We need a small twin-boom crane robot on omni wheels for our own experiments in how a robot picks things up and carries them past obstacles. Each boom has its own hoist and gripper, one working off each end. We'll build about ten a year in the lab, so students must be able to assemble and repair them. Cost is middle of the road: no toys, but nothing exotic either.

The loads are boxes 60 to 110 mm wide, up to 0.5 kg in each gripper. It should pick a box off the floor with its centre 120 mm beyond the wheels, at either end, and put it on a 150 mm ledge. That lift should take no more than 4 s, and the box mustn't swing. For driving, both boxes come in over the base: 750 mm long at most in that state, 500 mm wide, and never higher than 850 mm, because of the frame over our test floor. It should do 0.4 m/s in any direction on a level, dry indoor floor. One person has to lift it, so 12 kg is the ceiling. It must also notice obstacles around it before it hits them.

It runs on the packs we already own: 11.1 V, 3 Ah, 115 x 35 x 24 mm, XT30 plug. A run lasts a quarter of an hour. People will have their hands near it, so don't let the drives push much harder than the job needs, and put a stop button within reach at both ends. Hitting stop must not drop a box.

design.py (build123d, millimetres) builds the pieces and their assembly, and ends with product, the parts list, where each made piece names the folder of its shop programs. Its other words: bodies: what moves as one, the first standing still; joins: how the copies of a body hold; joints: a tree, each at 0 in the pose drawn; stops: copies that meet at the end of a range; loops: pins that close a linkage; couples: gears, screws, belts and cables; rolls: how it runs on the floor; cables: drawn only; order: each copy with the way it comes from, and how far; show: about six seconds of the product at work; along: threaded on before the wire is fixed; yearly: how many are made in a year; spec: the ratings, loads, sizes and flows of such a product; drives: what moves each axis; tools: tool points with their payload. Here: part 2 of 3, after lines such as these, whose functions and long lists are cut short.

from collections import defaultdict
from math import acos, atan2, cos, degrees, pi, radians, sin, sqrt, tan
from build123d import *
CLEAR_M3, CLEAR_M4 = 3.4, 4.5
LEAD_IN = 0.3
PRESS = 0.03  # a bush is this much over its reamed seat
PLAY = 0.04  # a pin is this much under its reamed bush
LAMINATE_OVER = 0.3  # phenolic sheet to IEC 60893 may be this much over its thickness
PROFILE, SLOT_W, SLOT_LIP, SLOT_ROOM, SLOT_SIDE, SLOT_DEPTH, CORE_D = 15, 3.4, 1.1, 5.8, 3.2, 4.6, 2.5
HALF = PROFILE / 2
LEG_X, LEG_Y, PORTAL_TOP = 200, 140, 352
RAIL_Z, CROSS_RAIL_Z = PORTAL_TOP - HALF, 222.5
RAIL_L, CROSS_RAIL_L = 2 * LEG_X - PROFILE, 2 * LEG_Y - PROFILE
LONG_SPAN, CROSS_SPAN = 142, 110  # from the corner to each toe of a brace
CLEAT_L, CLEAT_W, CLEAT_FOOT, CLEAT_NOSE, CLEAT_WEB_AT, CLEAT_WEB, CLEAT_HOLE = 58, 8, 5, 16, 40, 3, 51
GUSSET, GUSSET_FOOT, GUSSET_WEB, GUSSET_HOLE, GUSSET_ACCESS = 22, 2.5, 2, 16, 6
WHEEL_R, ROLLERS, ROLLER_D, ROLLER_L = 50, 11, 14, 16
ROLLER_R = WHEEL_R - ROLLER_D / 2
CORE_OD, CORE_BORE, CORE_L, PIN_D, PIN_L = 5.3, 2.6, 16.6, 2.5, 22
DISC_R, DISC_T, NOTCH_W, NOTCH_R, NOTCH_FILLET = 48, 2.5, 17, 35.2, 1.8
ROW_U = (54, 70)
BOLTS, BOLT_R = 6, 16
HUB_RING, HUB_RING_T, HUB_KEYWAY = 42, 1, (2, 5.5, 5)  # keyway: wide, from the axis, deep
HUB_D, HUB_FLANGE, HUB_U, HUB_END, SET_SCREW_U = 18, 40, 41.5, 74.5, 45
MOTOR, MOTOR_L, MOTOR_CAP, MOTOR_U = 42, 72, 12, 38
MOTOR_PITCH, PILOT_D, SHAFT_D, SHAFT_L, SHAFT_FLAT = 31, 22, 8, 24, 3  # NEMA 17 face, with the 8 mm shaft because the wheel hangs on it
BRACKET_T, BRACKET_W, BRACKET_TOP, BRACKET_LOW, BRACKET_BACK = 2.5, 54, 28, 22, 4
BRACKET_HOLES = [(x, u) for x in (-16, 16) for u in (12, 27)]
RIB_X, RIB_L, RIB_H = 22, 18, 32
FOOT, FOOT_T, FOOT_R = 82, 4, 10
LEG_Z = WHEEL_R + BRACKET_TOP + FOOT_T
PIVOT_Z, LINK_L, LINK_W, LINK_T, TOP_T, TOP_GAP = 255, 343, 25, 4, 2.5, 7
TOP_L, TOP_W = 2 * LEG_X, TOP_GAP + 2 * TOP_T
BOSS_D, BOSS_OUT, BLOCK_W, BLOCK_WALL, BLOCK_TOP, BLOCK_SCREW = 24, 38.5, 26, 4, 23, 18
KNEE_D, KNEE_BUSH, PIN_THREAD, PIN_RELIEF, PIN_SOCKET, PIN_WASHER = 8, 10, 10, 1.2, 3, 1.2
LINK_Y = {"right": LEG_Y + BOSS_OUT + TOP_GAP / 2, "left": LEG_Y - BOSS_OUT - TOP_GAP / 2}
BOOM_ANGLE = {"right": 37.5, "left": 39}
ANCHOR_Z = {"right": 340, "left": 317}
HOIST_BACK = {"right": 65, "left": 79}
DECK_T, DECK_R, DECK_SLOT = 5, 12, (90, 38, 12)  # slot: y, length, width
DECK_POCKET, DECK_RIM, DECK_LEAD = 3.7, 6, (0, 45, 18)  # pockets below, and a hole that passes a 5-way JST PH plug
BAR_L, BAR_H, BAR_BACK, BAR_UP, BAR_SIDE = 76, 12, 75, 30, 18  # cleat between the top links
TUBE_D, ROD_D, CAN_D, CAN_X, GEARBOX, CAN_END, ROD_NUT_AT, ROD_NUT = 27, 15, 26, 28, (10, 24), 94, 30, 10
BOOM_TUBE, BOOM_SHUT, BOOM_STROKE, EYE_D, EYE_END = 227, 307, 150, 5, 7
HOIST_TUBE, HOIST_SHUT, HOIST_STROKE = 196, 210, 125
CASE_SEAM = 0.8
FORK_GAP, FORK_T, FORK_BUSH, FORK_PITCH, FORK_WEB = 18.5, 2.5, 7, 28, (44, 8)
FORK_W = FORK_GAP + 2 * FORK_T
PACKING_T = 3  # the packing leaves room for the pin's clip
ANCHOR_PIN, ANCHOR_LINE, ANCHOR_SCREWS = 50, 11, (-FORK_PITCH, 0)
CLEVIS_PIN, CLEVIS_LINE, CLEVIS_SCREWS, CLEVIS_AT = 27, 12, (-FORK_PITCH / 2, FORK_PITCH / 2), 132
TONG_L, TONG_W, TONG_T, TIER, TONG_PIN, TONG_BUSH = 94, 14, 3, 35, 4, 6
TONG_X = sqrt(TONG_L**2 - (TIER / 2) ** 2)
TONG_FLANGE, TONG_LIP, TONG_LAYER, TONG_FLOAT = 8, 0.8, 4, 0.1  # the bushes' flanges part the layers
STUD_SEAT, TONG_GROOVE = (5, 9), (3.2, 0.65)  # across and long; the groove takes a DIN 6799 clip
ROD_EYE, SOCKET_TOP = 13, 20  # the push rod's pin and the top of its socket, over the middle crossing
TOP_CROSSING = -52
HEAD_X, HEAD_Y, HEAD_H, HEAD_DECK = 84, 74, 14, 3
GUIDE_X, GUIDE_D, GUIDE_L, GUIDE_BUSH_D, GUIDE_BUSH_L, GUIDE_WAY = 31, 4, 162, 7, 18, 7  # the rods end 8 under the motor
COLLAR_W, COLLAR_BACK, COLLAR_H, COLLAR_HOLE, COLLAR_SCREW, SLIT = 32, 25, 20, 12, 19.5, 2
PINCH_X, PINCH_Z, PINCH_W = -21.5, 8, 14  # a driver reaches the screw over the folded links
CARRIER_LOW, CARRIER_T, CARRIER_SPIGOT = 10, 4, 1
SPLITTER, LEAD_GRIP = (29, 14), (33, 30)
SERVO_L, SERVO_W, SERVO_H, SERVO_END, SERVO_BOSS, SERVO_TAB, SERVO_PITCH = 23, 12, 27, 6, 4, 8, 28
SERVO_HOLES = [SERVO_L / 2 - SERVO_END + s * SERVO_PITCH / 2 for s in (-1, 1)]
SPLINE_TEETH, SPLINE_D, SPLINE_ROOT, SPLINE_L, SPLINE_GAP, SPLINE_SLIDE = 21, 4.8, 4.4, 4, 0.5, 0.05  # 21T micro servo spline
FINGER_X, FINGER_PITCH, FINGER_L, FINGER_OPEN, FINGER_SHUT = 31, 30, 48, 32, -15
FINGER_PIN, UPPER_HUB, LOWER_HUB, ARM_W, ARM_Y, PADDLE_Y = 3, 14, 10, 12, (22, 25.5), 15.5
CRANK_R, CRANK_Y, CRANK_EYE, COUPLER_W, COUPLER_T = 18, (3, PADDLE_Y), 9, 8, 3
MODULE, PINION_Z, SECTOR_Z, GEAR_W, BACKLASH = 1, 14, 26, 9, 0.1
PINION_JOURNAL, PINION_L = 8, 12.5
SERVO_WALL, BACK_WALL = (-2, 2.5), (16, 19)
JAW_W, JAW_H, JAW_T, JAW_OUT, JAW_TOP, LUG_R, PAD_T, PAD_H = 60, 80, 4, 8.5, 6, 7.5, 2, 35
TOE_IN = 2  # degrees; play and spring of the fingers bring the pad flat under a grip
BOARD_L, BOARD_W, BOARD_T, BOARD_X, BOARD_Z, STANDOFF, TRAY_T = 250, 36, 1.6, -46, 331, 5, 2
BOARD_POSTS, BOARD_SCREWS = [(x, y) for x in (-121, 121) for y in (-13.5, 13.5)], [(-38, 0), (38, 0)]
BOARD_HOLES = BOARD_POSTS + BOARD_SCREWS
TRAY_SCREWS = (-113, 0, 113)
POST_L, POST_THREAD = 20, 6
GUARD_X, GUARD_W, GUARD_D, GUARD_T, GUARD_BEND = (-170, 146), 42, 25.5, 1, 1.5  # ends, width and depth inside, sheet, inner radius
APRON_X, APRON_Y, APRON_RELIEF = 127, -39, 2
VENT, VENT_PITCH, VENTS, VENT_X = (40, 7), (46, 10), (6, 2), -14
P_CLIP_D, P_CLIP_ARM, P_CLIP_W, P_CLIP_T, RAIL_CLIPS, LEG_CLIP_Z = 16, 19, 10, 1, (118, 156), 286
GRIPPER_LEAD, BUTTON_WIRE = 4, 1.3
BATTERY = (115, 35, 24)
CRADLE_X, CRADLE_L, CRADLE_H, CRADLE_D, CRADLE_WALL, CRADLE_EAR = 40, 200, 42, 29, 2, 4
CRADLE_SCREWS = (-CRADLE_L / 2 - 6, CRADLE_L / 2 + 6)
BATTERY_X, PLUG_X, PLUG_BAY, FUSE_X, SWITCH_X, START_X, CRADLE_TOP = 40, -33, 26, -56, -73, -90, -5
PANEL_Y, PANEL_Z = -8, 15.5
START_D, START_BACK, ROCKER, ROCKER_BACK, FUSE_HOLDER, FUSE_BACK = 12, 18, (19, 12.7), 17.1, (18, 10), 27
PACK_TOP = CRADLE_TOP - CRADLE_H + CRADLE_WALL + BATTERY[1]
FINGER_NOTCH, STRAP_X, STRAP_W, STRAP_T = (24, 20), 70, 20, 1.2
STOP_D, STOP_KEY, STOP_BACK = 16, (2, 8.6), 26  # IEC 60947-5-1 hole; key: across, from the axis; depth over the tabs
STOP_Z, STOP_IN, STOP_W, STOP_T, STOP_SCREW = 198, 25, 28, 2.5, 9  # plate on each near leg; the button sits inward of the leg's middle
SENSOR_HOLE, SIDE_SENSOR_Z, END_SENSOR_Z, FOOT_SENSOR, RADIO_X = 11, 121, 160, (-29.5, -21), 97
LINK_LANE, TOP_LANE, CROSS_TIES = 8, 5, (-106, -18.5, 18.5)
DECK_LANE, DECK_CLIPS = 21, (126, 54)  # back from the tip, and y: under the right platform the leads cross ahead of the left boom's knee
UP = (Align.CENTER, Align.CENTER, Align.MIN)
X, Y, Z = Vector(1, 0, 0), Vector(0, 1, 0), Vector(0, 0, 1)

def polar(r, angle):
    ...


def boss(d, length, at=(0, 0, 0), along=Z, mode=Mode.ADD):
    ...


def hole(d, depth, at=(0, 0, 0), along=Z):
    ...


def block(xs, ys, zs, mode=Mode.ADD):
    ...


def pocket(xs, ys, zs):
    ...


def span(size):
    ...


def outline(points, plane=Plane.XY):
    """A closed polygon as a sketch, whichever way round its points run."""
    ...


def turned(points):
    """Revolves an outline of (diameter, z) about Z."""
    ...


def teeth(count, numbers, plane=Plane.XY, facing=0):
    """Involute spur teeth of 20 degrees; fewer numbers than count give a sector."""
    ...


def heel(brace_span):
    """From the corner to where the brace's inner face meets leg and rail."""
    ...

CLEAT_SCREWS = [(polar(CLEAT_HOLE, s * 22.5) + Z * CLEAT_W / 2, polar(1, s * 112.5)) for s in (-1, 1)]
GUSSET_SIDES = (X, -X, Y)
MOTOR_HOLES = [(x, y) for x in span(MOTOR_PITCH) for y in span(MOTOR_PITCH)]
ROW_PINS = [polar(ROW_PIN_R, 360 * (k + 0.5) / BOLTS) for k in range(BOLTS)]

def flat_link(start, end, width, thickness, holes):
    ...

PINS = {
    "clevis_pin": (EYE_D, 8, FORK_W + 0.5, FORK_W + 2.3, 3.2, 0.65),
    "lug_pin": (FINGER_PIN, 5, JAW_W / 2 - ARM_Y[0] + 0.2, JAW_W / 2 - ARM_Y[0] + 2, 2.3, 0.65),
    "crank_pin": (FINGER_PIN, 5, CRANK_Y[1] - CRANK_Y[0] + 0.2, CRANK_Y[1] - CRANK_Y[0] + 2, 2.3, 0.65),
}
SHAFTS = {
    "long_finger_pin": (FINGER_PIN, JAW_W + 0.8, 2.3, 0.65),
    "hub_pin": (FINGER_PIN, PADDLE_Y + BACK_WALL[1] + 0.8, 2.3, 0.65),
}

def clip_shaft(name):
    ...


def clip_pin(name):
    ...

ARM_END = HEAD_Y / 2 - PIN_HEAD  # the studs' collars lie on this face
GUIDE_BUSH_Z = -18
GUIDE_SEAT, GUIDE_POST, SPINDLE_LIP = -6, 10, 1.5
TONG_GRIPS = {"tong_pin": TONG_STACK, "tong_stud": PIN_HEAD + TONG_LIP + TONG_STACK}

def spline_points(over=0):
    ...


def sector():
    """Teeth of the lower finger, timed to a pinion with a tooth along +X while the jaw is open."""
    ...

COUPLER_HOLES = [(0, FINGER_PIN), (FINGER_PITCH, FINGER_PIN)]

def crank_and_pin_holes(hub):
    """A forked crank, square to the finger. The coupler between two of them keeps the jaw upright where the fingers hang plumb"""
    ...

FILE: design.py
def make_lower_finger():
    """A paddle hanging along -Z, scalloped to clear the closed jaw; it straddles the servo's wall, tab and screw."""
    with BuildPart() as finger:
        with BuildSketch(Plane.XZ):
            add(outline([(-4.5, 0), (-7.5, -12), (-7.5, -30), (-6.5, -FINGER_L), (6.5, -FINGER_L), (0, -19), (0, -15), (4.5, -2)]))
            Circle(LOWER_HUB / 2)
            with Locations((0, -FINGER_L)):
                Circle(7)
        extrude(amount=PADDLE_Y, both=True)
        pocket(span(20), (SERVO_WALL[0] - 4.5, CRANK_Y[0]), (-15, 10))
        extrude(sector(), GEAR_W, dir=-Y)
        crank_and_pin_holes(CRANK_EYE)
    return finger.part


def make_coupler():
    return flat_link(0, FINGER_PITCH, COUPLER_W, COUPLER_T, COUPLER_HOLES)


def pinion_journal():
    d = PINION_JOURNAL - PLAY
    return [(0, PINION_L), (d - 2 * LEAD_IN, PINION_L), (d, PINION_L - LEAD_IN), (d, GEAR_W), (0, GEAR_W)]


def make_pinion():
    """Borne at both ends: on the servo's spline, and by its journal in the back wall."""
    with BuildPart() as pinion:
        extrude(teeth(PINION_Z, range(PINION_Z)), GEAR_W, dir=Z)
        turned(pinion_journal())
        extrude(outline(spline_points()), SPLINE_L - SPLINE_GAP, mode=Mode.SUBTRACT)
        hole(SPLINE_ROOT + 0.1, SPLINE_L + SPLINE_GAP)  # pilot and chip room for the broach
        hole(2.2, PINION_L)
    return pinion.part


JAW_PINS = [tuple(polar(FINGER_PITCH, 90 + TOE_IN) - Y * FINGER_PITCH)[:2], (0, -FINGER_PITCH)]


def make_jaw():
    """The plate stands on the +X side of the pins, whose line leans from it by the toe-in."""
    with BuildPart() as jaw:
        block((JAW_OUT, JAW_OUT + JAW_T), span(JAW_W), (JAW_TOP - JAW_H, JAW_TOP))
        pocket((0, 20), span(2 * PADDLE_Y + 1), (-2, JAW_TOP))  # room for the lower finger
        for (x, z), inner, neck in zip(JAW_PINS, (ARM_Y[1] + 0.5, PADDLE_Y + 0.5), (2 * JAW_TOP - 1, 2 * LUG_R)):
            with BuildSketch(Plane.XZ.offset(inner), Plane.XZ.offset(-JAW_W / 2)):
                with Locations((x, z)):
                    Circle(LUG_R)
                    Rectangle(JAW_OUT + 1 - x, neck, align=(Align.MIN, Align.CENTER))
                    Circle(FINGER_PIN / 2, mode=Mode.SUBTRACT)
            extrude(amount=JAW_W / 2 - inner)
    return jaw.part


def make_pad():
    with BuildPart() as pad:
        with BuildSketch():
            RectangleRounded(PAD_H, JAW_W, 1)
        extrude(amount=PAD_T)
    return pad.part


def make_long_finger_pin():
    return clip_shaft("long_finger_pin")


def make_hub_pin():
    return clip_shaft("hub_pin")


def make_lug_pin():
    return clip_pin("lug_pin")


def make_crank_pin():
    return clip_pin("crank_pin")


# ---------------------------------------------------------------- electrics

def make_board():
    with BuildPart() as board:
        with BuildSketch():
            Rectangle(BOARD_L, BOARD_W)
            with Locations(*BOARD_HOLES):
                Circle(1.6, mode=Mode.SUBTRACT)
        extrude(amount=BOARD_T)
    return board.part


def make_tray():
    with BuildPart() as tray:
        with BuildSketch():
            RectangleRounded(BOARD_L + 4, BOARD_W + 3, 3)
            with GridLocations(78, 0, 3, 1):
                RectangleRounded(64, 18, 5, mode=Mode.SUBTRACT)
            with Locations(*BOARD_HOLES):
                Circle(2.1, mode=Mode.SUBTRACT)
            with Locations(*[(x, RAIL_Z - BOARD_Z) for x in TRAY_SCREWS]):
                Circle(CLEAR_M3 / 2, mode=Mode.SUBTRACT)
        extrude(amount=TRAY_T)
    return tray.part


def guard_vents(plane=Plane.XY):
    with BuildSketch(plane) as vents:
        with GridLocations(*VENT_PITCH, *VENTS):
            SlotOverall(*VENT)
    return vents.sketch


def make_board_guard():
    """A clear channel between the board's leads and the left boom; the posts' ends lie on z = 0. An apron covers the leads that turn down the left leg."""
    (start, end), half, t = GUARD_X, GUARD_W / 2, GUARD_T
    with BuildPart() as guard:
        block(GUARD_X, span(GUARD_W + 2 * t), (-GUARD_D, t))
        fillet(guard.edges().filter_by(Axis.X).group_by(Axis.Z)[-1], GUARD_BEND + t)
        pocket(GUARD_X, span(GUARD_W), (-GUARD_D, 0))
        fillet(guard.edges().filter_by(Axis.X).filter_by_position(Axis.Z, -0.1, 0.1), GUARD_BEND)
        pocket((APRON_X - APRON_RELIEF, end), (-half - t, GUARD_BEND + APRON_RELIEF - half), (-GUARD_D, t))
        block((APRON_X, end), (APRON_Y, 0), (0, t))
        fillet(guard.edges().filter_by(Axis.Z).group_by(Axis.Y)[0], 4)
        extrude(guard_vents(Plane.XZ.shift_origin((VENT_X, 0, -(GUARD_D + GUARD_BEND) / 2))), GUARD_W, both=True, mode=Mode.SUBTRACT)
        with Locations(*BOARD_POSTS):
            Hole(CLEAR_M3 / 2)
    return guard.part


def make_stop_plate():
    """Screwed to the leg's end face at y = 0; the button sits beside the leg, below the cross rail."""
    with BuildPart() as plate:
        with BuildSketch():
            with Locations((0, (STOP_IN + STOP_W / 2 - HALF) / 2)):
                RectangleRounded(STOP_W, STOP_IN + STOP_W / 2 + HALF, 4)
            for x, y, d in ((0, STOP_IN, STOP_D + 0.2), (0, STOP_IN + STOP_KEY[1], STOP_KEY[0]), (-STOP_SCREW, 0, CLEAR_M3), (STOP_SCREW, 0, CLEAR_M3)):
                with Locations((x, y)):
                    Circle(d / 2, mode=Mode.SUBTRACT)
        extrude(amount=STOP_T)
    return plate.part


def make_cradle():
    """Its back lies on the rail at z = 0, Y is up. The switches hang from its top in a well without a floor, so their leads run straight onto the tabs."""
    w, floor = CRADLE_WALL, CRADLE_TOP - CRADLE_H
    well, bay = [BATTERY_X + x for x in span(BATTERY[0] + 1)], [PLUG_X + x for x in span(PLUG_BAY)]
    with BuildPart() as cradle:
        block(span(CRADLE_L), (floor, CRADLE_TOP), (0, CRADLE_D))
        fillet(cradle.edges().filter_by(Axis.Y).group_by(Axis.Z)[-1], 2)
        pocket((-CRADLE_L / 2, bay[0]), (PANEL_Y, CRADLE_TOP), (0, CRADLE_D))
        block(span(CRADLE_L + 24), (CRADLE_TOP - 12, 6), (0, CRADLE_EAR))
        pocket(well, (floor + w, HALF), (w, CRADLE_D - w))
        pocket((w - CRADLE_L / 2, bay[0] - w), (floor, PANEL_Y - w), (w, CRADLE_D - w))
        # The pack's XT30 plug hangs in a bay that is open above, below and in front; its leads pass a slot
        pocket(bay, (floor, HALF), (w, CRADLE_D - w))
        pocket(bay, (floor + 8, HALF), (w, CRADLE_D))
        pocket((bay[1], well[0]), (PACK_TOP - 14, HALF), (7, CRADLE_D - 7))
        for x in CRADLE_SCREWS:
            hole(CLEAR_M3, CRADLE_EAR, (x, 0, 0))
        hole(START_D + 0.2, w, (START_X, PANEL_Y, PANEL_Z), -Y)
        for at, (length, width) in ((SWITCH_X, ROCKER), (FUSE_X, FUSE_HOLDER)):
            pocket([at + x for x in span(width + 0.2)], (PANEL_Y - w, PANEL_Y), [PANEL_Z + z for z in span(length + 0.2)])
        # Fingers and strap each have a notch in the front wall and a window in the back
        for at, width, depth in ((BATTERY_X, *FINGER_NOTCH), (STRAP_X, STRAP_W + 1, 1)):
            pocket([at + x for x in span(width)], (PACK_TOP - depth, -HALF), (0, CRADLE_D))
            pocket([at + x for x in span(width)], (-HALF, CRADLE_TOP), (CRADLE_D - w, CRADLE_D))
        hole(18, w, (BATTERY_X, floor, CRADLE_D / 2), Y)  # a finger pushes the pack up
    return cradle.part


# ---------------------------------------------------------------- bought parts

def make_screw(d, length, head, height, crown=0):
    with BuildPart() as screw:
        turned([(0, -length), (d, -length), (d, 0), (head, 0)] + ([(head, height / 5), (crown, height)] if crown else [(head, height)]) + [(0, height)])
        with BuildSketch(Plane.XY.offset(height)):
            RegularPolygon(d * 0.36, 6)
        extrude(amount=-height * 0.6, mode=Mode.SUBTRACT)
    return screw.part


def make_set_screw(d, length):
    with BuildPart() as screw:
        boss(d, length, along=-Z)
        with BuildSketch():
            RegularPolygon(d / 4, 6, major_radius=False)
        extrude(amount=-2, mode=Mode.SUBTRACT)
    return screw.part


def make_shoulder_screw(d, length, thread, thread_length, head, height):
    with BuildPart() as screw:
        add(make_screw(d - PRESS, length, head, height))
        boss(thread, thread_length, -Z * length, -Z)
    return screw.part


def make_nut(d, flats, height, collar=0, sides=6):
    with BuildPart() as nut:
        with BuildSketch():
            RegularPolygon(flats / 2, sides, major_radius=False, rotation=45 if sides == 4 else 0)
        extrude(amount=height)
        if collar:
            boss(flats - 0.6, collar)
        Hole(d / 2)
    return nut.part


def make_ring(bore, d, length, start=0):
    with BuildPart() as ring:
        boss(d, length, Z * start)
        if bore:
            Hole(bore / 2)
    return ring.part


def make_cable_bush():
    d, floor = DECK_LEAD[2], DECK_T - DECK_POCKET
    with BuildPart() as bush:
        turned([(d - 6, -1.5), (d + 3, -1.5), (d + 3, 0), (d, 0), (d, floor), (d + 1.4, floor), (d - 0.5, floor + 1.5), (d - 6, floor + 1.5)])
        pocket(span(0.3), (0, d), span(d))
    return bush.part


def make_battery_strap():
    low = CRADLE_TOP - CRADLE_H
    with BuildPart() as strap:
        block(span(STRAP_W), (low - STRAP_T, PACK_TOP + STRAP_T), (-STRAP_T, CRADLE_D + STRAP_T))
        fillet(strap.edges().filter_by(Axis.X), STRAP_T)
        pocket(span(STRAP_W), (low, PACK_TOP), (0, CRADLE_D))
    return strap.part


def make_cable_clip():
    with BuildPart() as clip:
        Box(12, 9, 5, align=UP)
        pocket(span(12), span(6), (0, GRIPPER_LEAD + 0.2))
    return clip.part


def make_p_clip():
    """Its doubled tab lies on z = 0, and its loop on the +Y side."""
    centre = Vector(-P_CLIP_W / 2, P_CLIP_ARM, P_CLIP_D / 2 + P_CLIP_T)
    with BuildPart() as clip:
        block(span(P_CLIP_W), (-P_CLIP_W / 2, P_CLIP_ARM), (0, 2 * P_CLIP_T))
        boss(P_CLIP_D + 2 * P_CLIP_T, P_CLIP_W, centre, X)
        hole(P_CLIP_D, P_CLIP_W, centre, X)
        hole(CLEAR_M3, 2 * P_CLIP_T)
    return clip.part


def make_cable_tie():
    """Round a cross rail and the leads on its -X side."""
    with BuildPart() as tie:
        block((-27.5, HALF + 1), span(2.5), span(PROFILE + 2))
        pocket((-26.5, HALF), span(2.5), span(PROFILE))
    return tie.part


def make_post():
    with BuildPart() as post:
        with BuildSketch():
            RegularPolygon(5.5 / 2, 6, major_radius=False)
        extrude(amount=POST_L)
        boss(3, POST_THREAD, along=-Z)
        hole(3, POST_THREAD + 1, Z * POST_L, -Z)
    return post.part


def make_dowel(d, length):
    with BuildPart() as dowel:
        boss(d, length)
        chamfer(dowel.edges().filter_by(GeomType.CIRCLE), d / 10)
    return dowel.part


def make_clip(groove, d, thickness):
    with BuildPart() as clip:
        add(make_ring(groove, d, thickness))
        pocket((0, d), span(0.85 * groove), (0, thickness))
    return clip.part


def motor_slice(z, length, corner):
    with BuildSketch(Plane.XY.offset(z)) as sketch:
        Rectangle(MOTOR, MOTOR)
        chamfer(sketch.vertices(), corner)
    extrude(sketch.sketch, -length)


def make_motor_front():
    """The stepper's front cap; its face lies on z = 0."""
    with BuildPart() as cap:
        motor_slice(0, MOTOR_CAP, 3)
        boss(PILOT_D, 2)
        hole(SHAFT_D + 3, 4, -Z * 2)
        hole(16, MOTOR_CAP, -Z * 2, -Z)
        hole(34, MOTOR_CAP, -Z * 7, -Z)
        for x, y in MOTOR_HOLES:
            hole(3, 4.5, (x, y, 0), -Z)
    return cap.part


def make_motor_stator():
    with BuildPart() as stator:
        motor_slice(-MOTOR_CAP, MOTOR_L - 2 * MOTOR_CAP, 5)
        Hole(11.2)
        with PolarLocations(14, 8, 22.5):
            Box(8, 3, 2 * MOTOR_L, mode=Mode.SUBTRACT)  # gaps between the eight wound poles
    return stator.part


def make_motor_back():
    with BuildPart() as cap:
        motor_slice(MOTOR_CAP - MOTOR_L, MOTOR_CAP, 3)
        hole(16, MOTOR_CAP, Z * (2 - MOTOR_L))
        hole(34, MOTOR_CAP, Z * (7 - MOTOR_L))
        hole(12, 1, Z * (1 - MOTOR_L))
        block((MOTOR / 2, MOTOR / 2 + 5), span(14), (1 - MOTOR_L, 9 - MOTOR_L))  # keyed socket
    return cap.part


def make_motor_rotor():
    with BuildPart() as rotor:
        boss(SHAFT_D - 0.01, SHAFT_L + MOTOR_L - 2, Z * (2 - MOTOR_L))
        boss(SHAFT_D + 2, MOTOR_L - 14.2, Z * (7.1 - MOTOR_L))
        boss(22, MOTOR_L - 2 * MOTOR_CAP, Z * (MOTOR_CAP - MOTOR_L))
        pocket(span(SHAFT_D), (SHAFT_FLAT, SHAFT_D), (4, SHAFT_L))
    return rotor.part


def make_push_rod_case(tube, stroke):
    """Rear eye on the origin, tube along Z, motor on the +X side."""
    with BuildPart() as case:
        boss(ROD_D, GEARBOX[0] + EYE_END, -Z * EYE_END)
        with BuildSketch(Plane.XY.offset(GEARBOX[0])):
            with Locations((CAN_X / 2, 0)):
                SlotCenterToCenter(CAN_X, TUBE_D + 0.6)
        extrude(amount=GEARBOX[1] - GEARBOX[0])
        for x, d, end in ((0, TUBE_D, tube), (CAN_X, CAN_D, CAN_END)):  # tube and motor each meet the gearbox in a seam
            boss(d - 2 * CASE_SEAM, CASE_SEAM, (x, 0, GEARBOX[1]))
            boss(d, end - GEARBOX[1] - CASE_SEAM, (x, 0, end), -Z)
        hole(20.2, stroke + ROD_NUT, Z * ROD_NUT_AT)
        hole(ROD_D + 0.1, tube, Z * ROD_NUT_AT)
        hole(EYE_D, ROD_D, -Y * ROD_D / 2, Y)
    return case.part


def make_push_rod(shut):
    with BuildPart() as rod:
        boss(ROD_D, shut - ROD_NUT_AT + EYE_END, Z * EYE_END, -Z)
        boss(20, ROD_NUT, Z * (ROD_NUT_AT - shut))
        hole(EYE_D, ROD_D, -Y * ROD_D / 2, Y)
    return rod.part


def make_servo_case():
    """The output leaves along Z at z = 0; the case runs toward +X."""
    with BuildPart() as case:
        block((-SERVO_END, SERVO_L - SERVO_END), span(SERVO_W), (-SERVO_H, -SERVO_BOSS))
        boss(SERVO_W - 0.4, SERVO_BOSS, along=-Z)
        block((SERVO_HOLES[0] - 2.2, SERVO_HOLES[1] + 2.2), span(SERVO_W), (-SERVO_TAB - 2, -SERVO_TAB))
        for x in SERVO_HOLES:
            hole(2.3, 2, (x, 0, -SERVO_TAB), -Z)
        hole(SPLINE_D + 0.1, 12, along=-Z)
        hole(9.4, 2.2, -Z * 1.9, -Z)
    return case.part


def make_servo_output():
    with BuildPart() as output:
        extrude(outline(spline_points(0.02)), SPLINE_L)
        boss(SPLINE_D + 0.05, 11.9, along=-Z)
        boss(9, 2, -Z * 2, -Z)
        hole(2, 5, Z * SPLINE_L, -Z)
    return output.part


def make_battery():
    with BuildPart() as pack:
        Box(*BATTERY)
        fillet(pack.edges().filter_by(Axis.X), 3)
    return pack.part


def make_stop_button():
    with BuildPart() as button:
        turned([(0, -20), (STOP_D, -20), (STOP_D, 0), (20, 0), (20, 3), (12, 3), (12, 8), (24, 8), (24, 13), (18, 16), (0, 16)])
        boss(STOP_KEY[0] - 0.2, 1.2, Y * STOP_KEY[1], -Z)
        block(span(7.8), span(2.8), (-STOP_BACK, -20))  # tabs
    return button.part


def make_main_switch():
    with BuildPart() as switch:
        block(*map(span, ROCKER), (-11, 0))
        block(span(21), span(15), (0, 2))
        block(span(16.6), span(10), (2, 5))
        block(span(7.8), span(4.8), (-ROCKER_BACK, -11))
    return switch.part


def make_start_button():
    with BuildPart() as button:
        barb = [(START_D, -CRADLE_WALL - 4), (START_D + 1, -CRADLE_WALL), (START_D, -CRADLE_WALL)]
        turned([(0, -13), (START_D, -13), *barb, (START_D, 0), (14, 0), (14, 2), (9, 2), (9, 3.5), (0, 3.5)])
        block(span(7.8), span(2.8), (-START_BACK, -13))  # tabs
    return button.part


def make_fuse_holder():
    end = FUSE_HOLDER[0] / 2
    with BuildPart() as holder:
        block(*map(span, FUSE_HOLDER), (-20, 0))
        block(*[span(size + 2) for size in FUSE_HOLDER], (0, 2))
        extrude(outline([(-end - 0.6, -CRADLE_WALL), (end + 0.6, -CRADLE_WALL), (end, -CRADLE_WALL - 5), (-end, -CRADLE_WALL - 5)], Plane.XZ), 2, both=True)  # barbs
        block(span(11), span(3.8), (2, 5))  # the fuse
        block(span(7.8), span(4.8), (-FUSE_BACK, -20))  # tabs
    return holder.part


def make_radio():
    with BuildPart() as radio:
        Box(28, 14, 5, align=UP)
    return radio.part


def make_splitter():
    with BuildPart() as splitter:
        Box(20, 13, 8, align=UP)
    return splitter.part


def make_range_sensor(eyes=(0, 0, 7), look=Z):
    with BuildPart() as sensor:
        block(span(2 * SENSOR_HOLE + 8), span(14), (0, 2))
        block(span(14), span(14), (2, 7))
        for s in (-1, 1):
            hole(CLEAR_M3, 2, (s * SENSOR_HOLE, 0, 0))
            hole(3, 1, Vector(eyes) + X * s * 2.5, -look)
    return sensor.part


# ---------------------------------------------------------------- where each copy sits, and in which order
# Every metal thread without a lock nut takes medium thread locker, which the joins leave out

places, bodies = defaultdict(list), defaultdict(list, frame=[])
order, joins, joints, loops, couples, stops, drives, tools, tyres, frames = [], [], [], [], [], [], [], [], {}, {}


def facing(at, z, x=None):
    return Location(Plane(origin=at, x_dir=x, z_dir=z))


def spot(frame, at=(0, 0, 0)):
    return [round(v, 4) for v in (frame * Pos(at)).position]


def way(frame, direction=Z):
    return [round(v, 6) for v in (frame * Pos(direction)).position - frame.position]


def copy(piece, place, body="frame"):
    places[piece].append(place)
    bodies[body].append(f"{piece}-{len(places[piece])}")
    return bodies[body][-1]


def put(steps, names, direction, travel=30):
    steps.append({"put": list(names), "from": list(direction), "travel": travel} if any("put" in step for step in steps) else {"put": list(names)})


def fit(steps, piece, spots, body="frame", travel=30, along=Z):
    """Copies of a piece, each coming along an axis of its own; those that come the same way share a step."""
    names, ways = [], defaultdict(list)
    for place in spots:
        names.append(copy(piece, place, body))
        ways[tuple(way(place, along))].append(names[-1])
    for direction, some in ways.items():
        put(steps, some, direction, travel)
    return names


def aside(steps, name, own, direction, travel=30):
    steps.append({"group": name, "steps": own})
    put(steps, ["@" + name], direction, travel)


def hinge(body, on, frame, axis=Z, **more):
    joints.append({"name": body, "type": "hinge", "on": on, "moves": body, "at": spot(frame), "axis": way(frame, axis), **more})

def slide(body, on, frame, travel):
    joints.append({"name": body, "type": "slide", "on": on, "moves": body, "at": spot(frame), "axis": way(frame), "range": travel})


def loop(a, b, frame):
    loops.append({"between": [a, b], "at": spot(frame), "axis": way(frame)})


def pin_with_clip(steps, piece, place, body, approach=3):
    """The pin's head lies on the place; the clip comes from its -X side."""
    _, _, grip, length, groove, width = PINS[piece.lower().replace(" ", "_")]
    pin = fit(steps, piece, [place], body, length + approach)
    clip = fit(steps, f"Clip {groove}", [place * Pos(0, 0, 0.025 - grip - width)], body, 8, -X)
    joins.append([*clip, *pin, "snap"])


def tong_clips(steps, pivots):
    """Each pivot is a pin's or stud's copy, place and body."""
    for name, place, body in pivots:
        grip = TONG_GRIPS["tong_pin" if name.startswith("Tong pin") else "tong_stud"]
        joins.append([*fit(steps, f"Clip {TONG_GROOVE[0]}", above([place], grip + 0.025), body, 8, -X), name, "snap"])


def shaft_with_clips(steps, piece, place, body):
    _, grip, groove, _ = SHAFTS[piece.lower().replace(" ", "_")]
    shaft = fit(steps, piece, [place], body, grip + 8)
    for clip in fit(steps, f"Clip {groove}", [place * Rot(turn, 0, 0) * Pos(0, 0, grip / 2 + 0.025) for turn in (0, 180)], body, 8, -X):
        joins.append([clip, *shaft, "snap"])


def slot_nuts(steps, seats, direction, travel):
    """Seats lie on the profile's face, Z outward and X along the slot."""
    put(steps, [copy("Slot nut", seat * Pos(0, 0, -SLOT_LIP - 1.8)) for seat in seats], direction, travel)


def above(seats, height):
    return [seat * Pos(0, 0, height) for seat in seats]


CORNERS = {"near left": (-1, -1), "near right": (1, -1), "far left": (-1, 1), "far right": (1, 1)}
AXLES = {"near left": -Y, "near right": -X, "far left": X, "far right": Y}
ANCHORS = {side: facing((s * (LEG_X + ANCHOR_LINE), s * LEG_Y - HALF - PACKING_T - FORK_W / 2, ANCHOR_Z[side]), X * -s, Z) for side, s in (("right", -1), ("left", 1))}
TRAY = facing((BOARD_X, HALF - LEG_Y, BOARD_Z), Y, -X)
BOARD = TRAY * Pos(0, 0, STANDOFF + BOARD_T)
CRADLE = facing((CRADLE_X, LEG_Y + HALF, RAIL_Z), Y, -X)
RADIO = facing((RADIO_X, HALF - LEG_Y, RAIL_Z), Y, -X)


def leg_seat(sx, sy, out, z):
    return facing(Vector(sx * LEG_X, sy * LEG_Y, z) + out * HALF, out, Z)


def gusset_seats(sx, sy):
    return [leg_seat(sx, sy, out * sy, LEG_Z + GUSSET_HOLE) for out in GUSSET_SIDES]


def block_seats(sx, sy):
    return [leg_seat(sx, sy, out, PIVOT_Z + BLOCK_SCREW) for out in (Y, -Y)]


def leg_sensors(sx, sy):
    """Each leg looks along its wheel track, past the gripper; two also look sideways, as the other two do from under their motor plates."""
    return [leg_seat(sx, sy, X * sx, END_SENSOR_Z)] + [leg_seat(sx, sy, Y * sy, SIDE_SENSOR_Z)] * (sx == sy)


def sensor_seats(sensor):
    return [sensor * Pos(x, 0, 0) for x in span(2 * SENSOR_HOLE)]


STOP_PLATES = {side: leg_seat(s, -1, X * s, STOP_Z) * Rot(0, 0, 90 + 90 * s) for side, s in (("left", -1), ("right", 1))}
TRAY_SEATS = [TRAY * Pos(x, RAIL_Z - BOARD_Z, 0) for x in TRAY_SCREWS]
CRADLE_SEATS = [CRADLE * Pos(x, 0, 0) for x in CRADLE_SCREWS]


def lay_p_clips(steps, seats, direction, travel):
    slot_nuts(steps, seats, direction, travel)
    fit(steps, "Bundle clip", seats)
    fit(steps, "Screw M3x6", above(seats, 2 * P_CLIP_T))


def lay_brace(steps, piece, at, inward, brace_span, saddle=0):
    """At the corner between leg and rail. On the long sides the leg's screw also passes the pivot block."""
    corner, a = facing(at, inward.cross(-Z), inward), heel(brace_span)
    upper, lower = corner * Pos(a, 0, -CLEAT_W / 2) * Rot(0, 0, 157.5), corner * Pos(0, a, -CLEAT_W / 2) * Rot(0, 0, 292.5)
    screw = lambda cleat, k, more=0: cleat * facing(*CLEAT_SCREWS[k]) * Pos(0, 0, PROFILE + more)
    put(steps, [copy("Brace cleat", upper)], -Z, 10)
    put(steps, [copy("Brace cleat", lower)], inward, 10)
    fit(steps, "Flanged screw M3x20", [screw(upper, 1)])
    fit(steps, "Flanged screw M3x25" if saddle else "Flanged screw M3x20", [screw(lower, 0, saddle)])
    middle = (a + brace_span) / 4
    fit(steps, piece, [corner * facing((middle, middle, 0), X - Y, -X - Y)], along=-X)
    fit(steps, "Flanged screw M3x20", [screw(upper, 0), screw(lower, 1)])


def lay_stop(steps, side, out):
    """Its slot nuts go in from below, ahead of the range sensor's."""
    plate, own = STOP_PLATES[side], []
    seats = [plate * Pos(x, 0, 0) for x in span(2 * STOP_SCREW)]
    slot_nuts(steps, seats, -Z, 140)
    fit(own, "Stop plate", [plate])
    fit(own, "Stop button", [plate * Pos(0, STOP_IN, STOP_T)])
    fit(own, "Stop button nut", [plate * facing((0, STOP_IN, 0), -Z, X)])
    aside(steps, f"{side} stop button", own, out)
    fit(steps, "Screw M3x6", above(seats, STOP_T))


def lay_leg(corner):
    """Fitted out lying on the bench: each slot nut takes its screw as soon as it is slid in."""
    (sx, sy), leg, own = CORNERS[corner], [], []
    foot = Vector(sx * LEG_X, sy * LEG_Y, LEG_Z)
    fit(leg, "Leg", [Pos(foot)])
    slot_nuts(leg, block_seats(sx, sy), Z, 90)
    pivot = facing((foot.X, foot.Y, PIVOT_Z), Z, X * sx)
    saddle = fit(own, "Pivot block", [pivot])
    joins.extend([liner, *saddle, "press"] for liner in fit(own, "Pivot sleeve", [pivot * facing(out * BOSS_OUT, out) for out in (Y, -Y)]))
    aside(leg, f"{corner} pivot block", own, X * sx)
    fit(leg, "Screw M3x8", above(block_seats(sx, sy), BLOCK_WALL))
    if sy < 0:
        lay_p_clips(leg, [leg_seat(sx, sy, Y, LEG_CLIP_Z) * Rot(0, 0, 90 + 90 * sx)], Z, 90)
        lay_stop(leg, "right" if sx > 0 else "left", X * sx)
    for sensor in leg_sensors(sx, sy):
        slot_nuts(leg, sensor_seats(sensor), -Z, 100)
        fit(leg, "Range sensor", [sensor])
        fit(leg, "Screw M3x6", above(sensor_seats(sensor), 2))
    slot_nuts(leg, gusset_seats(sx, sy), -Z, 30)
    fit(leg, "Foot gusset", [facing(foot + side * sy * HALF, side.cross(Z) * sy, side * sy) for side in GUSSET_SIDES], along=X)
    fit(leg, "Screw M3x6", above(gusset_seats(sx, sy), GUSSET_FOOT))
    return leg


def lay_tray(steps):
    own = []
    plate = fit(own, "Tray", [TRAY])
    joins.extend([standoff, *plate, "press"] for standoff in fit(own, "Standoff", [TRAY * Pos(x, y, 0) for x, y in BOARD_HOLES], along=-Z))
    slot_nuts(steps, TRAY_SEATS, X, RAIL_L)
    aside(steps, "tray", own, Y)
    fit(steps, "Screw M3x6", above(TRAY_SEATS, TRAY_T))
    lay_p_clips(steps, [facing((x, HALF - LEG_Y, RAIL_Z), Y, X) for x in RAIL_CLIPS], X, 90)


def lay_cradle(steps):
    slot_nuts(steps, CRADLE_SEATS, X, RAIL_L)
    fit(steps, "Cradle", [CRADLE])
    fit(steps, "Screw M3x8", above(CRADLE_SEATS, CRADLE_EAR))


def lay_portal():
    for sy, name, lay_on_rail in ((-1, "near", lay_tray), (1, "far", lay_cradle)):
        side = []
        fit(side, "Long rail", [facing((-RAIL_L / 2, sy * LEG_Y, RAIL_Z), X, Z)])
        lay_on_rail(side)
        for sx, hand in ((-1, "left"), (1, "right")):
            aside(side, f"{name} {hand} leg", lay_leg(f"{name} {hand}"), X * sx)
            fit(side, "Flanged screw M3x25", [leg_seat(sx, sy, X * sx, RAIL_Z)])
            lay_brace(side, "Long brace", (sx * RAIL_L / 2, sy * LEG_Y, RAIL_Z - HALF), X * -sx, LONG_SPAN, BLOCK_W / 2 - HALF)
        aside(order, f"{name} side", side, Y)
        for sx in (-1, 1):
            if sy < 0:
                fit(order, "Cross rail", [facing((sx * LEG_X, -CROSS_RAIL_L / 2, CROSS_RAIL_Z), Y, Z)])
            fit(order, "Flanged screw M3x25", [leg_seat(sx, sy, Y * sy, CROSS_RAIL_Z)])
    for sx, sy in CORNERS.values():
        lay_brace(order, "Cross brace", (sx * LEG_X, sy * CROSS_RAIL_L / 2, CROSS_RAIL_Z - HALF), Y * -sy, CROSS_SPAN)


def lay_wheel(corner):
    (sx, sy), out, body = CORNERS[corner], AXLES[corner], f"{corner} wheel"
    foot = Vector(sx * LEG_X, sy * LEG_Y, LEG_Z)
    axle = frames[body] = facing((foot.X, foot.Y, WHEEL_R), out, Z.cross(out))
    plate = facing(foot - Z * FOOT_T, Z, out.cross(Z))
    fit(order, "Motor plate", [plate], along=-Z)
    fit(order, "Screw M3x12", [facing(foot - Z * FOOT_T, -Z)])
    fit(order, "Screw M3x6", above([Pos(foot + side * sy * (HALF + GUSSET_HOLE)) for side in GUSSET_SIDES], GUSSET_FOOT))
    if sx != sy:
        sensor = plate * facing(FOOT_SENSOR, -Z, -Y)
        fit(order, "Foot sensor", [sensor])
        fit(order, "Screw M3x6", above(sensor_seats(sensor), 2))

    face, drive = axle * Pos(0, 0, MOTOR_U), []
    bracket = fit(drive, "Motor bracket", [face])
    for rib in fit(drive, "Bracket rib", [face * facing((x, BRACKET_TOP - BRACKET_T, 0), -X, -Z) for x in (-RIB_X, RIB_X + BRACKET_T)], along=Y):
        joins.append([rib, *bracket, "weld"])  # TIG, from outside
    aside(order, f"{corner} bracket", drive, -Z, 20)
    fit(order, "Screw M3x6", [axle * facing((x, BRACKET_TOP - BRACKET_T, u), -Y) for x, u in BRACKET_HOLES], travel=15)
    turn = axle * Rot(0, 0, 90)  # a roller of the outer row stands on the floor
    motor = [copy(piece, face * Rot(0, 0, 0 if sx == sy else 180)) for piece in ("Motor stator", "Motor front", "Motor back")] + [copy("Motor rotor", turn * Pos(0, 0, MOTOR_U), body)]
    put(order, motor + [copy("Motor bearing", face * Pos(0, 0, z)) for z in (-7, 2 - MOTOR_L)], -out, 40)
    fit(order, "Screw M3x6", [face * Pos(x, y, BRACKET_T) for x, y in MOTOR_HOLES])
    hinge(body, "frame", face)
    drives.append({"joint": body, "by": [motor[0], motor[3]], "rated": 0.45, "peak": 0.54, "speed": 570})  # microsteps of 2 A crest

    wheel, tyres[body] = [], []
    fit(wheel, "Hub", [turn * Pos(0, 0, HUB_U)], body)
    for row, u, spin in (("inner", ROW_U[0], 0), ("outer", ROW_U[1], 180)):
        middle, steps = turn * Pos(0, 0, u) * Rot(0, 0, spin), []
        plates = fit(steps, "Wheel plate", [middle], body)
        pins = fit(steps, "Spring pin", [middle * Pos(at - Z * DISC_T) for at in ROW_PINS[::2]], body, 8)
        for k in range(ROLLERS):
            seat, roller, own = middle * Rot(0, 0, 360 * k / ROLLERS) * facing(X * ROLLER_R, Y, X), f"{corner} {row} roller {k + 1}", []
            core = fit(own, "Roller core", [seat], roller)
            pair = fit(own, "Roller", [seat], roller) + core
            joins.append([*pair, "press"])
            fit(own, "Roller pin", [seat * Pos(0, 0, -PIN_L / 2)], body)
            aside(steps, roller, own, out, 15)
            hinge(roller, body, seat)
            tyres[body].append(pair[0])
        plates += fit(steps, "Wheel plate", [middle * Rot(180, 0, 0)], body, along=-Z)
        joins.extend([pin, plate, "press"] for pin in pins for plate in plates)
        aside(wheel, f"{corner} {row} row", steps, out if spin else -out)
    bolts = [turn * Rot(0, 0, 360 * k / BOLTS) * Pos(BOLT_R, 0, 0) for k in range(BOLTS)]
    fit(wheel, "Hub ring", above([turn], ROW_U[1] + DISC_T), body)
    fit(wheel, "Screw M4x30", above(bolts, ROW_U[1] + DISC_T + HUB_RING_T), body, 35)
    fit(wheel, "Lock nut M4", [bolt * Pos(0, 0, ROW_U[0] - DISC_T) * Rot(180, 0, 0) for bolt in bolts], body)
    fit(wheel, "Set screw", [turn * facing((0, SHAFT_FLAT + 6, SET_SCREW_U), Y)], body, 60)
    aside(order, body, wheel, out)


def lay_electrics():
    fit(order, "Board", above([TRAY], STANDOFF))
    fit(order, "Screw M3x6", [BOARD * Pos(at) for at in BOARD_SCREWS])
    posts = [BOARD * Pos(at) for at in BOARD_POSTS]
    fit(order, "Post", posts)
    joins.append([*fit(order, "Radio", [RADIO]), "Long rail-1", "glue"])  # on foam tape
    fit(order, "Board guard", above([BOARD], POST_L))  # once the leads are plugged in
    fit(order, "Screw M3x6", above(posts, POST_L + GUARD_T))
    for piece, x in (("Start button", START_X), ("Main switch", SWITCH_X), ("Fuse holder", FUSE_X)):
        joins.append([*fit(order, piece, [CRADLE * facing((x, PANEL_Y, PANEL_Z), Y, Z)], travel=45), "Cradle-1", "snap"])
    pack = fit(order, "Battery", [CRADLE * Pos(BATTERY_X, PACK_TOP - BATTERY[1] / 2, CRADLE_D / 2)], travel=45, along=Y)
    strap = copy("Battery strap", CRADLE * Pos(STRAP_X, 0, 0))
    order.append({"put": [strap], "in_place": "threaded"})
    joins.extend([[*pack, "Cradle-1", "rests"], [strap, "Cradle-1", "tie"]])
    for k, sx in enumerate((-1, 1)):
        joins.extend([tie, f"Cross rail-{k + 1}", "tie"] for tie in fit(order, "Cable tie", [facing((sx * LEG_X, y, CROSS_RAIL_Z), Z, X * sx) for y in CROSS_TIES], along=X))


def fork_layers(cheek, fork, s, packings, screws, line):
    """Packings, cheek, web and cheek with their places, along the fork's +Y or -Y."""
    y, layers = -FORK_W / 2 - packings * PACKING_T, []
    for piece, thickness in [("Fork packing", PACKING_T)] * packings + [(cheek, FORK_T), ("Fork web", FORK_GAP), (cheek, FORK_T)]:
        x, z = (0, 0) if piece == cheek else (sum(screws) / 2, line)
        layers.append((piece, fork * facing((x, max(s * y, s * (y + thickness)), z), -Y, X)))
        y += thickness
    return layers


def lay_layer(steps, piece, place, fork, pin, body, direction, travel):
    """A layer of a fork. A cheek comes with its bush pressed in, the flange toward the push rod's eye."""
    layer = copy(piece, place, body)
    if not piece.endswith("cheek"):
        return put(steps, [layer], direction, travel)
    eye, own = Vector(spot(fork, Z * pin)), [{"put": [layer]}]
    out = (Vector(spot(place, (0, pin, FORK_T / 2))) - eye).normalized()
    joins.append([*fit(own, "Fork bush", [facing(eye + out * FORK_GAP / 2, out)], body, along=-Z), layer, "press"])
    aside(steps, f"bushed {layer.lower()}", own, direction, travel)


def lay_anchor(side, s):
    """The fork is threaded on its two bolts, which pass through the leg and a backing plate; the upper one lies on the thrust line."""
    steps, heights = [], [ANCHOR_Z[side] + z for z in ANCHOR_SCREWS]
    for k, (piece, place) in enumerate(fork_layers("Anchor cheek", ANCHORS[side], -s, 1, ANCHOR_SCREWS, ANCHOR_LINE)[::-1]):
        lay_layer(steps, piece, place, ANCHORS[side], ANCHOR_PIN, "frame", Y, 50)
        if k == 0:
            fit(steps, "Cap screw M3x50", above([leg_seat(s, s, -Y, z) for z in heights], PACKING_T + FORK_W), travel=55)
    aside(order, f"{side} anchor", steps, -Y)
    fit(order, "Fork packing", [leg_seat(s, s, Y, sum(heights) / 2)], travel=12)
    fit(order, "Lock nut M3", above([leg_seat(s, s, Y, z) for z in heights], PACKING_T), travel=8)


def lay_clips(link, spots, body, steps=order):
    joins.extend([clip, *link, "glue"] for clip in fit(steps, "Cable clip", spots, body, 8))


def lay_boom(side):
    """Laid out leaning toward +X; the left boom is turned half round."""
    boom, e = (Location(), 1) if side == "right" else (Rot(0, 0, 180), -1)
    angle, top, half = BOOM_ANGLE[side], f"{side} platform", LINK_Y[side]
    lean = polar(LINK_L, angle)
    tip = frames[top] = boom * Pos(LEG_X + lean.X, 0, PIVOT_Z + lean.Y)
    along = Vector(lean.X, 0, lean.Y).normalized()
    normal = along.cross(Y)
    struts, diagonals = f"{side} boom", {s: f"{side} {'near' if s * e < 0 else 'far'} diagonal" for s in (-1, 1)}
    foot = lambda x, s: boom * facing((x, s * half, PIVOT_Z), Y * s * e, along) * Pos(0, 0, -LINK_T / 2)  # Z points away from the leg
    for s, body in diagonals.items():
        face, steps = foot(-LEG_X, s), []
        frames[body] = boom * facing((-LEG_X, s * half, PIVOT_Z), normal, along)
        link = fit(steps, "Boom link", [face], body)
        for bush, x in (("Boom bush", 0), ("Knee bush", LINK_L)):
            joins.append([*fit(steps, bush, [face * Pos(x, 0, 0)], body, along=-Z), *link, "press"])
        aside(order, body, steps, way(face), 20)
        fit(order, "Foot screw", above([face], (TOP_GAP + LINK_T) / 2), travel=35)
        hinge(body, "frame", frames[body], -Y)
        loop(body, top, face * Pos(LINK_L, 0, LINK_T / 2))
    lay_clips(link, [face * Pos(at, y, LINK_T) for at in (70, LINK_L - 90) for y in span(2 * LINK_LANE)], body)

    # Platform, tie bar and struts are joined on the bench
    deck, steps, inner = tip * Pos(0, 0, LINK_W / 2), [], {}
    plate = fit(steps, f"{side.capitalize()} platform", [deck], top)
    hoist = frames[f"{side} hoist"] = Pos(spot(tip, -X * HOIST_BACK[side]))
    collar = fit(steps, "Tube collar", [hoist * Pos(0, 0, LINK_W / 2 + DECK_T)], top)
    fit(steps, "Cap screw M3x10", [hoist * facing((x, -COLLAR_HOLE, LINK_W / 2), -Z) for x in span(2 * COLLAR_HOLE)], top)
    joins.append([*fit(steps, "Cable bush", [hoist * Pos(*DECK_LEAD[:2], LINK_W / 2 + DECK_POCKET)], top, 10, -Z), *plate, "snap"])
    if side == "right":
        lay_clips(plate, [deck * facing((x - DECK_LANE, y, DECK_POCKET), -Z, Y) for y in DECK_CLIPS for x in span(2 * TOP_LANE)], top, steps)
    for s in (-1, 1):
        bar = deck * Pos(-BAR_BACK, s * half, -BAR_H / 2)
        inner[s] = fit(steps, "Inner top link", [tip * facing((-TOP_L, s * (half - (TOP_GAP + TOP_T) / 2) + TOP_T / 2, 0), -Y, X)], top, along=Z * -s)
        fit(steps, "Platform cleat", [bar], top, along=-Z)
        fit(steps, "Cap screw M3x16", [bar * facing((x, 0, -BAR_H / 2), -Z) for x in span(2 * BAR_UP)], top)
        fit(steps, "Black screw M3x8", [bar * facing((x, -s * TOP_W / 2, 0), Y * -s) for x in span(2 * BAR_SIDE)], top)
        if s < 0:
            shaft = fit(steps, "Long tie bar" if side == "right" else "Short tie bar", [tip * facing((0, 0, 0), Y, along)], struts)
    frames[struts] = boom * facing((LEG_X, -half, PIVOT_Z), normal, along)
    clevis = frames[struts] * Pos(CLEVIS_AT, e * (2 * PACKING_T + (LINK_T + FORK_W) / 2), -CLEVIS_LINE)
    for s, piece in ((-1, "Drive link"), (1, "Boom strut")):
        face, own = foot(LEG_X, s), []
        link = fit(own, piece, [face], struts)
        joins.extend([[*fit(own, "Boom bush", [face], struts, along=-Z), *link, "press"], [*shaft, *link, "press"]])
        if s < 0:
            for layer, place in fork_layers("Clevis cheek", clevis, e, 2, CLEVIS_SCREWS, CLEVIS_LINE):
                lay_layer(own, layer, place, clevis, CLEVIS_PIN, struts, way(place, Z * -e), 10)
            bolts = [face * Pos(CLEVIS_AT + at, 0, 0) for at in CLEVIS_SCREWS]
            fit(own, "Black screw M3x40", above(bolts, LINK_T), struts, 45)
            fit(own, "Lock nut M3", [bolt * Pos(0, 0, -2 * PACKING_T - FORK_W) * Rot(180, 0, 0) for bolt in bolts], struts, 8)
        aside(steps, f"{side} {piece.lower()}", own, way(boom, Y * s), 20)
    aside(order, top, steps, Z, 40)
    fit(order, "Foot screw", above([foot(LEG_X, s) for s in (-1, 1)], (TOP_GAP + LINK_T) / 2), travel=35)
    hinge(struts, "frame", frames[struts], -Y)
    hinge(top, struts, frames[struts] * Pos(LINK_L, 0, 0), Y)
    for s in (-1, 1):
        fit(order, "Pin washer", [tip * facing(Y * s * (half + LINK_T / 2), Y * s)], struts, 15)
        outer = fit(order, "Top link", [tip * facing((-TOP_L, s * (half + TOP_GAP / 2), 0), Y * s, X)], top, 20)
        for pin, x, room, body in (("Tip pin", 0, LAMINATE_OVER, struts), ("Boom pin", -TOP_L, 0, top)):
            fit(order, pin, [tip * facing((x, s * (half + TOP_W / 2 + room), 0), Y * s)], body, 25)
        knee = tip * facing((-TOP_L, s * (half - TOP_W / 2), 0), Y * -s)
        fit(order, "Pin washer", [knee], top, 15)
        fit(order, "Lock nut M5", above([knee], PIN_WASHER), top, 15)
    lay_clips(outer if e > 0 else inner[1], [tip * facing((x - TOP_L, half + e * TOP_W / 2, z), Y * e, X) for x in (85, 185) for z in span(2 * TOP_LANE)], top)

    # The push rod, from its anchor on the leg to the clevis on the strut
    case, rod = f"{side} boom drive", f"{side} boom rod"
    rear, eye = Vector(spot(ANCHORS[side], Z * ANCHOR_PIN)), Vector(spot(clevis, Z * CLEVIS_PIN))
    line, out = (eye - rear).normalized(), (eye - rear).length - BOOM_SHUT
    at = frames[case] = facing(rear, line, line.cross(Y) * -e)
    unit = [copy("Boom actuator", at, case), copy("Boom actuator rod", at * Pos(0, 0, BOOM_SHUT + out), rod)]
    put(order, unit, Z, 60)
    for point, body, head in ((rear, "frame", -Y), (eye, struts, Y)):
        pin_with_clip(order, "Clevis pin", facing(point + head * FORK_W / 2, head, -Z), body)
    hinge(case, "frame", at, Y)
    slide(rod, case, at * Pos(0, 0, BOOM_TUBE), [round(-out, 2), round(BOOM_STROKE - out, 2)])
    stops.extend({"joint": rod, "at": end, "between": unit[::-1]} for end in joints[-1]["range"])
    loop(rod, struts, facing(eye, Y))
    # The bridge's limit of 0.85 A holds the 300 N rod to 100 N, because the links scissor unguarded; the loaded boom needs 71 N.
    # There is no brake: the lead screw locks itself
    drives.append({"joint": rod, "by": unit, "rated": 100, "peak": 100, "speed": 14, "brake": True})
    return collar[0]


def lay_tongs(side, levels):
    """Built on the bench, lying in a nest that takes the lower studs: each link drops onto upright studs and pins, and is clipped before the tongs are turned over."""
    bench, heads, studs, ons = [], {}, {-1: [], 1: []}, [f"{side} {name}" for name in ("platform", "hoist", "carrier")]
    for k, piece in ((2, "Carrier"), (1, "Middle crosshead"), (0, "Top crosshead")):
        steps, level, body = [], levels[k], ons[k]
        heads[k] = fit(steps, piece, [level], body)
        for s in (-1, 1):
            seat = level * facing(Y * s * ARM_END, Y * s, Z)
            studs[s].append((*fit(steps, "Tong stud", [seat], body), seat, body))
            joins.append([studs[s][-1][0], *heads[k], "press"])
        if k == 2:
            joins.append([*fit(steps, "Splitter", [level * Pos(*SPLITTER, CARRIER_T - CARRIER_LOW)], body), *heads[k], "glue"])  # on foam tape
            lay_gripper(side, steps, level)
            joins.extend([guide, *heads[k], "press"] for guide in fit(steps, "Guide rod", [level * Pos(x, 0, GUIDE_SEAT) for x in span(2 * GUIDE_X)], body))
        if k == 1:
            joins.extend([bush, *heads[k], "press"] for bush in fit(steps, "Guide bush", [level * Pos(x, 0, GUIDE_BUSH_Z) for x in span(2 * GUIDE_X)], body, along=-Z))
        aside(bench, f"{side} {piece.lower()}", steps, Z, 150)

    # Links that fall toward +X lie in the inner layer, and carry the knuckles' pins
    for s, plane in ((-1, "near"), (1, "far")):
        pins = []
        for layer, d in enumerate((1, -1)):
            y = HEAD_Y / 2 + layer * TONG_LAYER + TONG_FLOAT + TONG_LIP
            for k, tier in enumerate(("upper", "middle", "lower")):
                body, steps = f"{side} {plane} {tier} tong {layer + 1}", []
                face = frames[body] = levels[k] * facing(Y * s * y, Y * s, Vector(d * TONG_X, 0, -TIER / 2) * (-1 if k == 2 else 1))
                link = fit(steps, "Long tong link" if k == 1 else "Short tong link", [face], body)
                ends = [face * Pos(x, 0, 0) for x in ((TONG_L, -TONG_L) if k == 1 else (TONG_L,))]
                pressed = fit(steps, "Tong bush", [face] + ends * layer, body, along=-Z)
                if layer == 0:
                    pressed += fit(steps, "Tong pin", ends, body, along=-Z)
                    pins += [(pin, end, body) for pin, end in zip(pressed[1:], ends)]
                joins.extend([name, *link, "press"] for name in pressed)
                if s > 0 and layer == (k != 1):  # the three links that the gripper lead follows
                    lay_clips(link, [face * Pos(x, 0, TONG_T) for x in span(TONG_L)[layer:]], body, steps)
                aside(bench, body, steps, Y * s, 15)
                hinge(body, ons[k], face)
        tong_clips(bench, studs[s] + pins)
        for k, d, inner, outer in ((0, 1, "upper", "middle"), (0, -1, "middle", "upper"), (1, 1, "middle", "lower"), (1, -1, "lower", "middle")):
            loop(f"{side} {plane} {inner} tong 1", f"{side} {plane} {outer} tong 2", levels[k] * facing((d * TONG_X, s * (y + TONG_T / 2), -TIER / 2), Y * s))
    return bench, heads[0]


def lay_hoist(side, collar):
    top, middle = f"{side} platform", f"{side} hoist"
    levels = [frames[middle] * Pos(0, 0, TOP_CROSSING - k * TIER) for k in range(3)]
    frames[f"{side} carrier"] = levels[2]
    eye = levels[1] * facing(Z * ROD_EYE, -Z, X)
    unit = [copy("Hoist actuator", eye * Pos(0, 0, -HOIST_SHUT), top), copy("Hoist actuator rod", eye, middle)]
    put(order, unit, Z, 140)
    fit(order, "Cap screw M4x30", [frames[middle] * facing((-COLLAR_W / 2, COLLAR_SCREW, LINK_W / 2 + DECK_T + COLLAR_H / 2), -X)], top, 35)
    joins.append([collar, unit[0], "clamp"])
    slide(middle, top, eye, [0, HOIST_STROKE])
    stops.extend({"joint": middle, "at": end, "between": unit[::-1]} for end in (0, HOIST_STROKE))
    # The bridge's limit of 0.8 A holds the 100 N rod, which idles at 0.28 A, to 43 N, so the open tongs press a finger with 120 N at most; the loaded hoist needs 21 N.
    # If the potentiometer stands for 0.1 s under power, the controller backs the rod off by 15. There is no brake: the lead screw locks itself
    drives.append({"joint": middle, "by": unit, "rated": 43, "peak": 43, "speed": 28, "brake": True})

    # One hand pushes the finished tongs up onto the rod, and the other pins them at once
    tongs, head = lay_tongs(side, levels)
    aside(order, f"{side} tongs", tongs, -Z, 120)
    pin_with_clip(order, "Clevis pin", levels[1] * facing((0, -FORK_W / 2, ROD_EYE), -Y, X), middle, 45)
    fit(order, "Flanged screw M3x20", [levels[0] * facing((PINCH_X, -PINCH_W / 2, PINCH_Z), -Y)], top, 60)
    fit(order, "Lock nut M3", [levels[0] * facing((PINCH_X, PINCH_W / 2, PINCH_Z), Y, Z)], top)
    joins.append([*head, unit[0], "clamp"])
